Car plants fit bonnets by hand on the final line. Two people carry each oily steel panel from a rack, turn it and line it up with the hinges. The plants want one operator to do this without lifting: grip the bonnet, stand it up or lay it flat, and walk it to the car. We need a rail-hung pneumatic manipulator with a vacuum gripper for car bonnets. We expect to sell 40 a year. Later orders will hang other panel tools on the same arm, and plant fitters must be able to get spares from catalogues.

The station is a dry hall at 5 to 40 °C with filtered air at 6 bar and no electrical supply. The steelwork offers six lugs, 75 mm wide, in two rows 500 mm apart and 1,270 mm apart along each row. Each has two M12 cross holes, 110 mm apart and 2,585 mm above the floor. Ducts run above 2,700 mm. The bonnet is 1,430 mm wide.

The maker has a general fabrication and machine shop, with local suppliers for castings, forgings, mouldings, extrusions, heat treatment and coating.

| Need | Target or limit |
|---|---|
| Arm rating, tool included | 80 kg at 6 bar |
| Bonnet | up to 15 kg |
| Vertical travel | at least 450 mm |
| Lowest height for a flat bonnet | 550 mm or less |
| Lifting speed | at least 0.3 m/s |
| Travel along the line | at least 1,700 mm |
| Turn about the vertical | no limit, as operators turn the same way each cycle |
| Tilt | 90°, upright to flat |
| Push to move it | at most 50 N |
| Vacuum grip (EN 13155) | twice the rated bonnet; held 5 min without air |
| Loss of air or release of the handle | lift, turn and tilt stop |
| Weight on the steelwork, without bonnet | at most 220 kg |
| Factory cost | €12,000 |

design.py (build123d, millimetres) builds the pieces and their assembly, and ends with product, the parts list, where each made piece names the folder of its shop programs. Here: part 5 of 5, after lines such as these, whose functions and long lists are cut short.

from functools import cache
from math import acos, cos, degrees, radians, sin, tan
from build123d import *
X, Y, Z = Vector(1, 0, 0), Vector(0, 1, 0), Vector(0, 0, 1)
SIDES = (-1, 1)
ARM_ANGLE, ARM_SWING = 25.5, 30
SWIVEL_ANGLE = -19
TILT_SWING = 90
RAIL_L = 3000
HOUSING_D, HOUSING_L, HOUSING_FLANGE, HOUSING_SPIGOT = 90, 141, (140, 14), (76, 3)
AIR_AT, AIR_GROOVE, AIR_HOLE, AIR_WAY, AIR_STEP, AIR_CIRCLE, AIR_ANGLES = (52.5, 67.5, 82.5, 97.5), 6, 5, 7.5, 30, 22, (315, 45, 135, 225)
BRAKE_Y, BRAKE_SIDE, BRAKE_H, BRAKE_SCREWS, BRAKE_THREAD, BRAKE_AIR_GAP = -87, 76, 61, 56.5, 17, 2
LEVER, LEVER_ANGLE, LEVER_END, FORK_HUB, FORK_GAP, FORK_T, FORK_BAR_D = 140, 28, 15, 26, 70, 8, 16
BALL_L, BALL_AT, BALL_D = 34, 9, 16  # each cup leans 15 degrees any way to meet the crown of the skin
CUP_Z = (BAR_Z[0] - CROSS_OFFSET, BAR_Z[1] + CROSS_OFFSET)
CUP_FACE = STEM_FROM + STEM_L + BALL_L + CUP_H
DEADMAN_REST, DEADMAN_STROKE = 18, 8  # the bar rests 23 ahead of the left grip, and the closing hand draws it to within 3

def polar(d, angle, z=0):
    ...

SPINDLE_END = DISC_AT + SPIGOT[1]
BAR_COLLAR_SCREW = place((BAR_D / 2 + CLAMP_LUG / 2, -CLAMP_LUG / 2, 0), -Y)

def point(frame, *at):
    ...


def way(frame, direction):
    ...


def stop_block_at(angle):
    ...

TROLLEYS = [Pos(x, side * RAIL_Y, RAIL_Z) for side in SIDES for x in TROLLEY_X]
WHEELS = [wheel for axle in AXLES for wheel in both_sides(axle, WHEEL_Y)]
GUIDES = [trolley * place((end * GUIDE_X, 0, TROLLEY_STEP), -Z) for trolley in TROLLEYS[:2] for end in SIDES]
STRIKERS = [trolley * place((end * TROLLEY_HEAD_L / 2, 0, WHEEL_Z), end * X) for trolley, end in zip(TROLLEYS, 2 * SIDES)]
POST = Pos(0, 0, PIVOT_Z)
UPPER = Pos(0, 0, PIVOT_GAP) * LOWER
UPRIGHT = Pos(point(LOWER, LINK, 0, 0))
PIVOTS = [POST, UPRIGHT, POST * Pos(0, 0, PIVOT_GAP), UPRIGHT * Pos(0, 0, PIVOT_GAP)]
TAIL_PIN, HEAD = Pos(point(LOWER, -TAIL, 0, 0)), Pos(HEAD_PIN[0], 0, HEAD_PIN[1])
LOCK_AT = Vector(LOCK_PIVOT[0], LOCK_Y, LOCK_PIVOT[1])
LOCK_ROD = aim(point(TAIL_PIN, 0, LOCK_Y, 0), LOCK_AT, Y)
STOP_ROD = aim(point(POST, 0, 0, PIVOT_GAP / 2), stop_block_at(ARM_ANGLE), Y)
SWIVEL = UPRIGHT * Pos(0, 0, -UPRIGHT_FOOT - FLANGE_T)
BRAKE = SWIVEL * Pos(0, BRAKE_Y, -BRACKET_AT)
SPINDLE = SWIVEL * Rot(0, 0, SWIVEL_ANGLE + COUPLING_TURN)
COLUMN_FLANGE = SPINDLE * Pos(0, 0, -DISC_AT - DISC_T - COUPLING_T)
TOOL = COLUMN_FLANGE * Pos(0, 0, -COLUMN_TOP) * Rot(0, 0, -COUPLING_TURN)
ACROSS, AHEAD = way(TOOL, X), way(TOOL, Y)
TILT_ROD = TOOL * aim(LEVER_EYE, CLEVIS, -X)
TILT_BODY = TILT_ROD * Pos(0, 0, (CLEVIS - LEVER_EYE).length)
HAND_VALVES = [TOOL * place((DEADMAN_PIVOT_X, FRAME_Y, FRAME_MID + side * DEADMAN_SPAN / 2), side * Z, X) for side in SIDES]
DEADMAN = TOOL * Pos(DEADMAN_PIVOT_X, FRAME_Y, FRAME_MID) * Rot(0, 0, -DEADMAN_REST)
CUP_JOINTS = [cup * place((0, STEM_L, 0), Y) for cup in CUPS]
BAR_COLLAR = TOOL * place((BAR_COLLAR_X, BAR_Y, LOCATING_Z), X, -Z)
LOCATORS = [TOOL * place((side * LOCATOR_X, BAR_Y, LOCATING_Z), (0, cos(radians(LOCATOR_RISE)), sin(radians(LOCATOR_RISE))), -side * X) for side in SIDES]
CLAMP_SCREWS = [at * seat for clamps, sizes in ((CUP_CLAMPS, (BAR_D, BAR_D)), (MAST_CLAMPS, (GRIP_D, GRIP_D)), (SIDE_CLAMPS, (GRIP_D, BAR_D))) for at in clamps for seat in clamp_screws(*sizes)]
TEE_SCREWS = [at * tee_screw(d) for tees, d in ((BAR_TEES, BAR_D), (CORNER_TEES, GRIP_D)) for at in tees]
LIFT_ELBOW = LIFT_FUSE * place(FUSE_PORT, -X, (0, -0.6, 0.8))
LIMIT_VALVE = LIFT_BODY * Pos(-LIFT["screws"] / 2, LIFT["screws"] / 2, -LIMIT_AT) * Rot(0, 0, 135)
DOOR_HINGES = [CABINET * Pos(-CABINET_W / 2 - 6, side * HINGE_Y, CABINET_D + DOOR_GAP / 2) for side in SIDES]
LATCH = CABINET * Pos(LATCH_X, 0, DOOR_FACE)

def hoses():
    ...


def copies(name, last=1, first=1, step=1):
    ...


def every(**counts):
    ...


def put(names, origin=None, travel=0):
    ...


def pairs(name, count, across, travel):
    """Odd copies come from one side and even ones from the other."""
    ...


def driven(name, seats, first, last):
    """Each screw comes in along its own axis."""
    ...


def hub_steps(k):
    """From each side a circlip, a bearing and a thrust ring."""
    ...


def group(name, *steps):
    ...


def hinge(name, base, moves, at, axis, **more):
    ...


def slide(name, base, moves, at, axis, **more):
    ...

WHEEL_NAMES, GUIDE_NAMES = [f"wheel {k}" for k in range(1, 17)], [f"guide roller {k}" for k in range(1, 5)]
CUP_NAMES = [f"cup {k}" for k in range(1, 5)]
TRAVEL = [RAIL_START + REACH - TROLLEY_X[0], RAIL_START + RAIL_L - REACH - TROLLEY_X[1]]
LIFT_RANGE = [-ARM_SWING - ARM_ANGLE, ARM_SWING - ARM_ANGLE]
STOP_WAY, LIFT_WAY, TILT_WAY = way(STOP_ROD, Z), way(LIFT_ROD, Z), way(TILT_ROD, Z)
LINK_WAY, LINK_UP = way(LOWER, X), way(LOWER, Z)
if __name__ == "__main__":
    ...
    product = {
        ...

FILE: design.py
        "joints": [
            slide("travel", "rails", "carriage", TROLLEYS[0].position, X, range=TRAVEL),
            hinge("lift", "carriage", "lower link", POST.position, -Y, range=LIFT_RANGE),
            hinge("level", "lower link", "upright", UPRIGHT.position, -Y),
            hinge("swivel", "upright", "column", SWIVEL.position, Z, after={"brake": BRAKE_AIR_GAP}, holds_by=["Brake lining-1", "Brake disc-1"]),
            hinge("tilt", "column", "cradle", TOOL.position, -ACROSS, range=[0, TILT_SWING]),
            hinge("upper link", "carriage", "upper link", UPPER.position, -Y),
            hinge("lift cylinder", "carriage", "lift cylinder", HEAD.position, Y),
            slide("lift stroke", "lift cylinder", "lift piston", HEAD.position, -LIFT_WAY),
            hinge("lock", "carriage", "lock", LOCK_AT, Y),
            slide("lock rod", "lock", "lock rod", LOCK_AT, way(LOCK_ROD, Z)),
            hinge("stop rod", "carriage", "stop rod", STOP_ROD.position, Y),
            slide("stop block", "stop rod", "stop block", stop_block_at(ARM_ANGLE), STOP_WAY),
            slide("brake", "upright", "brake pad", BRAKE.position, Z, range=[0, BRAKE_AIR_GAP]),
            hinge("tilt cylinder", "column", "tilt cylinder", TILT_BODY.position, ACROSS),
            slide("tilt stroke", "tilt cylinder", "tilt piston", TILT_BODY.position, TILT_WAY),
            hinge("dead-man", "column", "dead-man", HAND_VALVES[0].position, Z, range=[0, DEADMAN_STROKE], holds_by="hand"),
            hinge("door", "carriage", "door", DOOR_HINGES[0].position, -Z, range=[0, 150], after={"latch": 90}, holds_by="hand"),
            hinge("latch", "door", "latch", LATCH.position, X, range=[0, 90]),
            *[{**hinge(name, "cradle", name, point(at, 0, 0, BALL_AT), AHEAD, slack=True), "type": "ball"} for name, at in zip(CUP_NAMES, CUP_JOINTS)],
            *[hinge(name, "carriage", name, at.position, Y) for name, at in zip(WHEEL_NAMES, WHEELS)],
            *[hinge(name, "carriage", name, at.position, Z) for name, at in zip(GUIDE_NAMES, GUIDES)],
        ],
        "loops": [
            {"between": ["upper link", "upright"], "at": list(PIVOTS[3].position), "axis": list(Y)},
            {"between": ["lift piston", "lower link"], "at": list(TAIL_PIN.position), "axis": list(Y)},
            {"between": ["lock rod", "lower link"], "at": list(LOCK_ROD.position), "axis": list(Y)},
            {"between": ["stop block", "lower link"], "at": list(stop_block_at(ARM_ANGLE)), "axis": list(Y)},
            {"between": ["tilt piston", "cradle"], "at": list(TILT_ROD.position), "axis": list(ACROSS)},
        ],
        "stops": [
            {"joint": "travel", "at": TRAVEL[0], "between": ["Striker-1", "Buffer-1"]},
            {"joint": "travel", "at": TRAVEL[1], "between": ["Striker-2", "Buffer-2"]},
            {"joint": "lift", "at": LIFT_RANGE[0], "between": ["Stop buffer-2", "Stop collar-2"]},
            {"joint": "lift", "at": LIFT_RANGE[1], "between": ["Stop buffer-1", "Stop collar-1"]},
            {"joint": "tilt", "at": 0, "between": ["Cradle flat-2", "Upright stop-1"]},
            {"joint": "tilt", "at": TILT_SWING, "between": ["Fork bar-1", "Stop pad-1"]},
            {"joint": "brake", "at": 0, "between": ["Brake lining-1", "Brake disc-1"]},
        ],
        # Ratings hold at 6 bar where the load asks most; rated allows for the friction of the seals
        # Lift: 4.7 kN on a lever of 130 with the arm level, and of 109 at its lowest, where the load asks 13 percent less
        # Tilt: 1.18 kN on a lever of 133 at 15 degrees, and of 119 upright. Swivel brake: 2.2 kN at a radius of 87, about 75 N m
        "drives": [
            {"joint": "lift", "by": ["Lift cylinder-1", "Lift piston-1"], "rated": 580, "peak": 610, "speed": 45, "brake": True},
            {"joint": "tilt", "by": ["Tilt cylinder-1", "Tilt piston-1"], "rated": 145, "peak": 155, "speed": 25, "brake": True},
            {"joint": "brake", "by": ["Brake cylinder-1", "Brake piston-1"], "rated": 2200, "peak": 2200, "speed": 20},
        ],
        # The gripper is rated for 15 kg: four lips of 74 hold 1.03 kN at 60 kPa, and upright on oily sheet, at a friction of 0.3, twice that load
        # The loaded regulator is locked at the tool and its bonnet, so the arm lifts no more; the arm itself is rated for 80 kg, which leaves 52 beside the tool, the gripper's 15 included
        "tools": [
            {"on": "Cradle flat-2", "at": list(point(TOOL, 0, CUP_FACE, sum(CUP_Z) / 2)), "payload_kg": 15},
            {"on": "Column flange-1", "at": list(COLUMN_FLANGE.position), "payload_kg": 52},
        ],
        # All power and logic is air at 6 bar; there is no electric rail and no board.
        # Supply: coupling, 12 hose, reservoir with check valve, filter regulator, manifold.
        # Lift: empty or loaded regulator, selector valve, booster, lowering valve, blocking valve, 16 hose, fuse, top chamber; the rod side breathes through its silencer.
        # Full speed at the rated load draws 340 Nl/min; if the hose bursts, the fuse on the port shuts at 500 and the arm stays on the trapped air.
        # The swivel carries four lines: supply and release permit to the tool, load signal and dead-man signal back. The conduit adds the brake's line.
        # Dead-man: both hand valves in series free the swivel brake, the rod lock and the blocking valve, and feed the tilt selector and the black buttons.
        # Letting go, or losing air, so stops lift, swivel and tilt, and bars the release.
        # Grip: the green button starts both ejectors, one for each diagonal pair of cups; at 60 kPa in both the load signal selects the loaded pressure.
        # Set down: the left hand holds the bar, and the right presses both black buttons, which drop the load signal and leave the vacuum on.
        # With neither load signal nor sensing signal, the lowering valve cuts the booster off and bleeds the cylinder at 50 mm/s, so the hanging load alone sets its pressure.
        # Only when a support takes the bonnet does that fall, by 0.6 bar; the sensing valve then returns the cylinder to the booster, and gives the permit to blow off.
        # The permit passes the limit valve, which is shut over the last 20 mm of the lift, so the arm's own stop can't pass for a support.
        # Without air, the lock's hand release and the fuse's bleed screw let the load down.
        # Tilt: sprung selector with one feed and two pilot lines, closed-centre 5/3 valve, meter-out throttles; a piloted check valve on the top port holds the bonnet if a hose bursts.
        "cables": hoses(),
        "order": [
            group("frame",
                  put("Rear cross beam-1"), put("Side beam-1, Side beam-2", X, 60), put("Front cross beam-1", X, 60), put(copies("Corner gusset", 2), -Z, 40), put("Rear tube-1, Rear tube-2", -X, 60),
                  put(copies("Saddle pad", 4), Z, 30), put(copies("Gusset", 16), -Z, 60), *pairs("Beam cap", 4, Y, 20), put("Tube cap-5, Tube cap-6", -X, 20),
                  put("Post plate-1", -Z, 30), put("Post-1", Z, 260), put("Brace-1", X - Z, 80), put(copies("Post tie", 2), Z, 60), put("Post cap-1", -Z, 20), put("Post cap-2", Z, 20),
                  put("Head-1", -X, 30), put("Head boss-1", Y, 70), put("Beam cap-5", -X, 20), put("Gusset-17, Gusset-18", -X, 30), put(copies("Post cheek", 2), -Z, 30), put(copies("Stop spacer", 2), X, 60), put("Lock base-1", -X, 30),
                  put("Rear tube-4", -Z, 30), put(copies("Cabinet drop", 2), -Z, 30), put("Rear tube-3", -Z, 30), put(copies("Cabinet stay", 2), X - Z, 30), *pairs("Tube cap", 4, Y, 20), put(copies("Cabinet strip", 2), -X, 20)),
            put("@frame"),
            *pairs("Bush", 2, Y, 30), put(copies("Rivet nut", 2), Z, 20), put("Reservoir-1", Z, 80), put(copies("Reservoir screw", 2), Z, 30), put(copies("Hose coupling", 2), -X, 100),

            put(copies("Trolley angle", 8), Z, 30), put(copies("Foot bolt", 16), Z, 80),
            *[group(name, put([f"Wheel-{k}"]), put([f"Wheel bearing outer-{k}", f"Wheel bearing inner-{k}"], Y * (-1) ** k, 20), put([f"Wheel circlip-{k}"], Y * (-1) ** k, 10)) for k, name in enumerate(WHEEL_NAMES, 1)],
            *[group(f"trolley {k + 1}",
                    put([f"Trolley plate-{k + 1}"]), put(copies("Axle", 2 * k + 2, 2 * k + 1), Y, 50),
                    *[put([f"{name}{4 * k + first}", f"{name}{4 * k + first + 2}"], side * Y, 30) for name in ("@wheel ", "Wheel clip-") for first, side in zip((1, 2), SIDES)],
                    *[put([f"{name}-{k + 1}"], way(STRIKERS[k], Z), 30) for name in ("Striker", "Striker screw")],
                    *[put(copies(name, 2 * k + 2, 2 * k + 1), -Z, 30) for name in ("Guide roller", "Guide screw") if k < 2]) for k in range(4)],
            put([f"@trolley {k}" for k in range(1, 5)], Z, 60), put(copies("Suspension bolt", 4), -Y, 60), put(copies("Suspension nut", 4), Y, 30),

            group("lift cylinder", put("Lift cylinder-1, Lift piston-1"), put("Lift nut-1", -LIFT_WAY, 50), put("Lift eye-1", -LIFT_WAY, 40), put("Breather-1", -Y, 30),
                  put("Limit valve-1", way(LIMIT_VALVE, X), 30), put("Limit screw-1", way(LIMIT_VALVE, Y), 15)),
            put("@lift cylinder", -LIFT_WAY, 760), put("Head pin-1", -Y, 116), put("Pin washer-1", Y, 10), put("Pin bolt-1", Y, 30), put("Lift fuse-1", -Y, 30), put("Lift elbow-1", way(LIFT_ELBOW, Z), 20),
            *[group(f"lock arm {k}", put([f"Lock arm-{k}"]), put([f"Lock bush-{k}"], -side * Y, 20)) for k, side in zip((1, 2), SIDES)],
            put("@lock arm 1", -X, 100), put(copies("Lock dowel", 2), -Y, 30), put(copies("Lock screw", 2), -Y, 30),
            group("lock", put("Rod lock-1, Lock rod-1")), put("@lock", Y, 130), put("@lock arm 2", Y, 30), put(copies("Lock dowel", 4, 3), Y, 30), put(copies("Lock screw", 4, 3), Y, 30),
            group("upper link", put("Upper link-1"), put("Link hub-3", -LINK_WAY, 90), put("Link hub-4", LINK_WAY, 90), *hub_steps(3), *hub_steps(4)),
            {"put": ["@upper link"], "path": [list(LINK_WAY * 80), list(-Z * 500)]}, put("Arm pin-3", -Y, 100),
            group("stop block", put("Stop block-1"), *pairs("Stop buffer", 2, STOP_WAY, 10)),
            group("stop rod",
                  put("Stop rod-1"), put("Stop nut-2", -STOP_WAY, 140), put("Stop nut-1", -STOP_WAY, 100), put("Stop eye-1", -STOP_WAY, 80), put("Stop collar-1", STOP_WAY, 360),
                  put("@stop block", STOP_WAY, 360), put("Stop collar-2", STOP_WAY, 230), put("Stop nut-3", STOP_WAY, 220)),
            group("lower link",
                  put("Lower link-1"), put("Link hub-1", -LINK_WAY, 90), put("Link hub-2", LINK_WAY, 90), *pairs("Tail plate", 2, Y, 20), *pairs("Stop lug", 2, Y, 20),
                  put(copies("Tail spacer", 2), -Z, 60), put("Lock spacer-1", Y, 20),
                  *hub_steps(1), *hub_steps(2),
                  put(copies("Clip nut", 2), -Y, 20), put([*copies("Conduit clip", 2), "Lock indicator-1"], -Y, 20), put([*copies("Clip screw", 2), *copies("Indicator screw", 2)], -Y, 30),
                  put("@stop rod", LINK_UP, 100), *pairs("Block pin", 2, Y, 30)),
            put("@lower link", -Z, 400),
            put("Arm pin-1", -Y, 100), put("Cheek tie-1", -Z, 20), put(copies("Tie bolt", 4), -Z, 30),
            put("Stop pin-1", -Y, 100), put("Tail pin-1", -Y, 120), put("Pin washer-2", Y, 10), put("Pin bolt-2", Y, 30),

            group("swivel",
                  put("Swivel housing-1"), {"put": copies("O-ring", 5), "in_place": "opened"}, put("Taper cup-1", Z, 50), put("Lower taper cup-1", -Z, 40), put("Lower taper cone-1", -Z, 40), put("Lip seal-1", -Z, 20),
                  put("Spindle-1", -Z, 160), put("Taper cone-1", Z, 50), put("Spindle nut-1", Z, 30), put(copies("Swivel fitting", 4), -X, 20), put(copies("Spindle fitting", 4), -Z, 20)),
            group("upright",
                  put("Upright flange-1"), put(copies("Upright cheek", 2), Z, 20), put("Upright cap-1", Z, 20), put("@swivel", -Z, 30), put(copies("Housing screw", 4), -Z, 50)),
            put("@upright", X, 100), put("Arm pin-2, Arm pin-4", -Y, 100), *pairs("Pivot plate", 4, Y, 15), *pairs("Plate screw", 8, Y, 20),

            group("column",
                  put("Column-1"), put("Column flange-1", Z, 20), put("Foot boss-1", ACROSS, 70), put("Cylinder lug-1, Stop pad-1", -AHEAD, 20), put("Stop boss-1, Tank shelf-1", AHEAD, 20), put("Handle arm-1, Valve bracket-1", ACROSS, 20), put("Handle yoke-1", -AHEAD, 20),
                  put("Tube cap-7", AHEAD, 10), put("Tube cap-8", -ACROSS, 10), put("Tube cap-9", ACROSS, 10), put("Handle plate-1", -AHEAD, 20), put("Box plate-1", ACROSS, 20),
                  put("Bush-3, Lug bush-1, Grommet-1", -ACROSS, 25), put("Bush-4, Lug bush-2, Grommet-2", ACROSS, 20),
                  put(copies("Rivet nut", 4, 3), ACROSS, 20), put("Upright stop nut-1", AHEAD, 20), put("Upright stop-1", AHEAD, 70)),
            put("Brake disc-1", -Z, 60), put("@column", -Z, 60),
            put(copies("Column screw", 3), -Z, 70), {"put": ["Column screw-4"], "path": [list(-Z * 35), list(AHEAD * 150)]},
            group("brake", put("Brake bracket-1"), put("Brake cylinder-1, Brake piston-1", -Z, 50), put("Brake guide-1", -Z, 20), put(copies("Brake screw", 4), -Z, 100),
                  put("Brake shoe-1", -Z, 30), put("Shoe screw-1", -Z, 50), put("Brake lining-1", -Z, 10)),
            put("@brake", -Y, 100), put(copies("Bracket screw", 2), Z, 60),  # air holds the brake open while it slides in
            put("Line filter-1", -AHEAD, 50), put(copies("Filter screw", 2), ACROSS, 20),
            {"put": copies("Vacuum tank", 2), "path": [list(Z * 25), list(AHEAD * 100)]}, put(copies("Tank nut", 2), -Z, 25),
            {"put": ["Valve block-1"], "path": [list(AHEAD * 2), list(ACROSS * 120)]}, put(copies("Block screw", 2), -AHEAD, 40),
            group("locating bar",
                  put("Locating bar-1"), put("Bar collar-1", -ACROSS, 640), put("Collar screw-1", way(BAR_COLLAR * BAR_COLLAR_SCREW, Z), 30), put("Bar tee-3", -ACROSS, 420), put("Bar tee-4", ACROSS, 420), put("Bar tee-5", -ACROSS, 50), put("Bar tee-6", ACROSS, 50),
                  put(copies("Locator", 2), way(LOCATORS[0], Z), 60)),
            *[group(f"cup {k}", put([f"Cup clamp-{k}"]), put([f"Cup stem-{k}"], AHEAD, 70), *driven("Clamp screw", CLAMP_SCREWS, 2 * k - 1, 2 * k),
                    put([f"Cup socket-{k}", f"Cup ball-{k}"], AHEAD, 20), put([f"Cup-{k}"], AHEAD, 20), put([f"Cup elbow-{k}" if k < 3 else f"Cup branch-{k - 2}"], -AHEAD, 20)) for k in range(1, 5)],
            group("lower bar", put("Cup bar-1"), *pairs("Bar saddle", 2, ACROSS, 300), put("@cup 1", -ACROSS, 100), put("@cup 2", ACROSS, 100), *pairs("Bar plug", 2, ACROSS, 20)),
            group("upper bar",
                  put("Cup bar-2"), put("Bar saddle-3", -ACROSS, 300), put("Bar saddle-4", ACROSS, 300), put("@cup 3", -ACROSS, 140), put("@cup 4", ACROSS, 140), *pairs("Bar tee", 2, ACROSS, 50),
                  put("Bar plug-3", -ACROSS, 20), put("Bar plug-4", ACROSS, 20), put(copies("Strut", 2), Z, 50), put("@locating bar", Z, 50), *driven("Tee screw", TEE_SCREWS, 1, 6)),
            group("cradle",
                  put("Fork plate-1"), put("Fork bar-1", ACROSS, 20), put("Fork plate-2", ACROSS, 20), put(copies("Cradle flat", 2), AHEAD, 20),
                  *[{"put": [f"Lever spacer-{k}"], "path": [list(-side * ACROSS * (FORK_T + 2)), list(-AHEAD * 50)]} for k, side in zip((1, 2), SIDES)],
                  put("@lower bar, @upper bar", AHEAD, 150), put(copies("Saddle screw", 8), AHEAD, 60)),
            {"put": ["@cradle"], "path": [list(AHEAD * 8), list(-Z * 400)]},
            put("Tilt pin-1", -ACROSS, 100), put("Pin washer-3", ACROSS, 10), put("Pin bolt-3", ACROSS, 30),
            group("tilt cylinder", put("Tilt cylinder-1, Tilt piston-1"), put("Tilt nut-1", -TILT_WAY, 40), put("Tilt eye-1", -TILT_WAY, 30), put("Tilt check-1, Tilt throttle-1", -ACROSS, 20)),

            {"put": ["@tilt cylinder"], "path": [list(-AHEAD * 40), list(-ACROSS * 150)]},
            put("Clevis pin-1", ACROSS, 75), put(copies("Clevis clip", 2), -AHEAD, 20),
            put("Lever pin-1", -ACROSS, 100), put("Pin washer-4", ACROSS, 10), put("Pin bolt-4", ACROSS, 30),

            put("Box base-1", -AHEAD, 30), put(copies("Box screw", 2), -AHEAD, 50),
            group("box lid", put("Box lid-1"), put([*copies("Release button", 2), "Tilt selector-1", "Grip button-1"], -AHEAD, 45), put(copies("Button nut", 4), AHEAD, 45)),
            put("@box lid", -AHEAD, 40), put(copies("Lid screw", 4), -AHEAD, 40),
            group("dead-man", put("Deadman bar-1"), *[put([f"Hand valve-{k}", f"Hand lever-{k}"], way(DEADMAN, X), 60) for k in (1, 2)], put(copies("Lever screw", 2), way(DEADMAN, -Y), 15)),
            group("handle",
                  put("Mast-1"), *pairs("Grip saddle", 2, Z, 270), *pairs("Mast clamp", 2, Z, 60), put(copies("Rung", 2), ACROSS, 260),
                  put(copies("Grip saddle", 4, 3), -ACROSS, 190), put(copies("Side clamp", 2), ACROSS, 140), put("Side grip-1", -AHEAD, 60), put(copies("Bar plug", 6, 5), AHEAD, 20),
                  *pairs("Corner tee", 4, ACROSS, 50), put(copies("Grip", 2), Z, 460), *pairs("Grip plug", 6, Z, 20), *driven("Clamp screw", CLAMP_SCREWS, 9, 16), *driven("Tee screw", TEE_SCREWS, 7, 10),
                  put("@dead-man", AHEAD, 80), put(copies("Saddle screw", 14, 13), -Z, 60), put(copies("Saddle screw", 16, 15), Z, 60), {"put": ["Mast tie-1"], "in_place": "tied"}),
            put("@handle", -AHEAD, 120), put(copies("Saddle screw", 12, 9), -AHEAD, 60),

            group("valve panel", put("Valve panel-1"), put(every(Filter_regulator=1, Balance_regulator=2, Selector_valve=1, Sensing_valve=1, Blocking_valve=1, Lowering_valve=1, Booster=1, Manifold=1), -X, 40), put(copies("Valve screw", 18), -X, 60)),
            group("door", put("Door-1"), put("Latch body-1, Latch key-1", -X, 40), put("Latch nut-1", X, 30), put("Latch cam-1", X, 10), put("Latch screw-1", X, 20), put("Door pad-1", X, 30)),
            group("cabinet",
                  put("Cabinet-1"), put(copies("Standoff", 4), X, 15), put("Bulkhead-1, Limit gland-1", X, 20), put("Conduit gland-1, Bulkhead-2, Bulkhead-3", -Z, 20), put(copies("Silencer", 2), Z, 20),
                  put("Bulkhead nut-1, Bulkhead nut-6", -X, 20), put("Conduit nut-1, Bulkhead nut-2, Bulkhead nut-3", Z, 20), put("Bulkhead nut-4, Bulkhead nut-5", -Z, 20), put("@valve panel", -X, 130), put(copies("Panel screw", 4), -X, 100)),
            put("@cabinet", -X, 50), put(copies("Cabinet screw", 4), -X, 110),
            {"put": ["@door"], "path": [list(Y * 12), list(-X * 40)]},
            put("Cabinet leaf-1, Door leaf-1", Y, 20), put("Cabinet leaf-2, Door leaf-2", Y, 20), put(copies("Hinge screw", 8), Y, 20),

            put(copies("Rail", 2), X, RAIL_L),
            put("Slot nut-2, Slot nut-5", X, 1700), put("Slot nut-3, Slot nut-6", X, 400), put("Slot nut-1, Slot nut-4", -X, 400), put(copies("Hanger", 6), Z, 30), put(every(Hanger_bolt=12, Slot_screw=6), Z, 70),
            *[group(f"end stop {k}", put([f"End stop-{k}"]), put([f"Buffer-{k}"], X * (-1) ** (k + 1), 20)) for k in range(1, 5)],
            put("@end stop 1, @end stop 3", -X, 150), put("@end stop 2, @end stop 4", X, 150), *pairs("Safety sleeve", 4, X, 60),
            put(copies("Stop bolt", 8), -Y, 130), put(copies("Stop bolt nut", 8), Y, 30),
            *pairs("End plate", 4, X, 20), put("End screw-1, End screw-2, End screw-5, End screw-6", -X, 30), put("End screw-3, End screw-4, End screw-7, End screw-8", X, 30),
            put("Bonnet-1", AHEAD, 200),
        ],
        "show": [
            {"move": {"dead-man": DEADMAN_STROKE, "brake": BRAKE_AIR_GAP}, "seconds": 0.3},
            {"move": {"travel": -250, "swivel": -SWIVEL_ANGLE}, "seconds": 0.8},
            {"move": {"tilt": TILT_SWING, "lift": -15}, "seconds": 1.4},
            {"move": {"travel": 750, "swivel": 90 - SWIVEL_ANGLE}, "seconds": 1.4},
            {"move": {"lift": -55}, "seconds": 1},
            {"move": {"lift": 0, "tilt": 0, "swivel": 0, "travel": 0}, "seconds": 1.8},
            {"move": {"dead-man": 0, "brake": 0}, "seconds": 0.3},
        ],
        "tolerances": {"together": [["Lock base", "Lock arm"]]},
        "stands": False,
        "mounted": copies("Hanger", 6),
        "carries": [{"on": copies("Cup stem", 4), "newtons": 510}],
        "spec": {
            "grams": 175000,
            "flows": [{"of": "air", "bar": 6, "in": list(point(SWIVEL, -HOUSING_D / 2, 0, -z)), "out": list(point(SPINDLE, polar(AIR_CIRCLE, angle, -SPINDLE_END))), "bore": 3} for z, angle in zip(AIR_AT, AIR_ANGLES)],
        },
    }
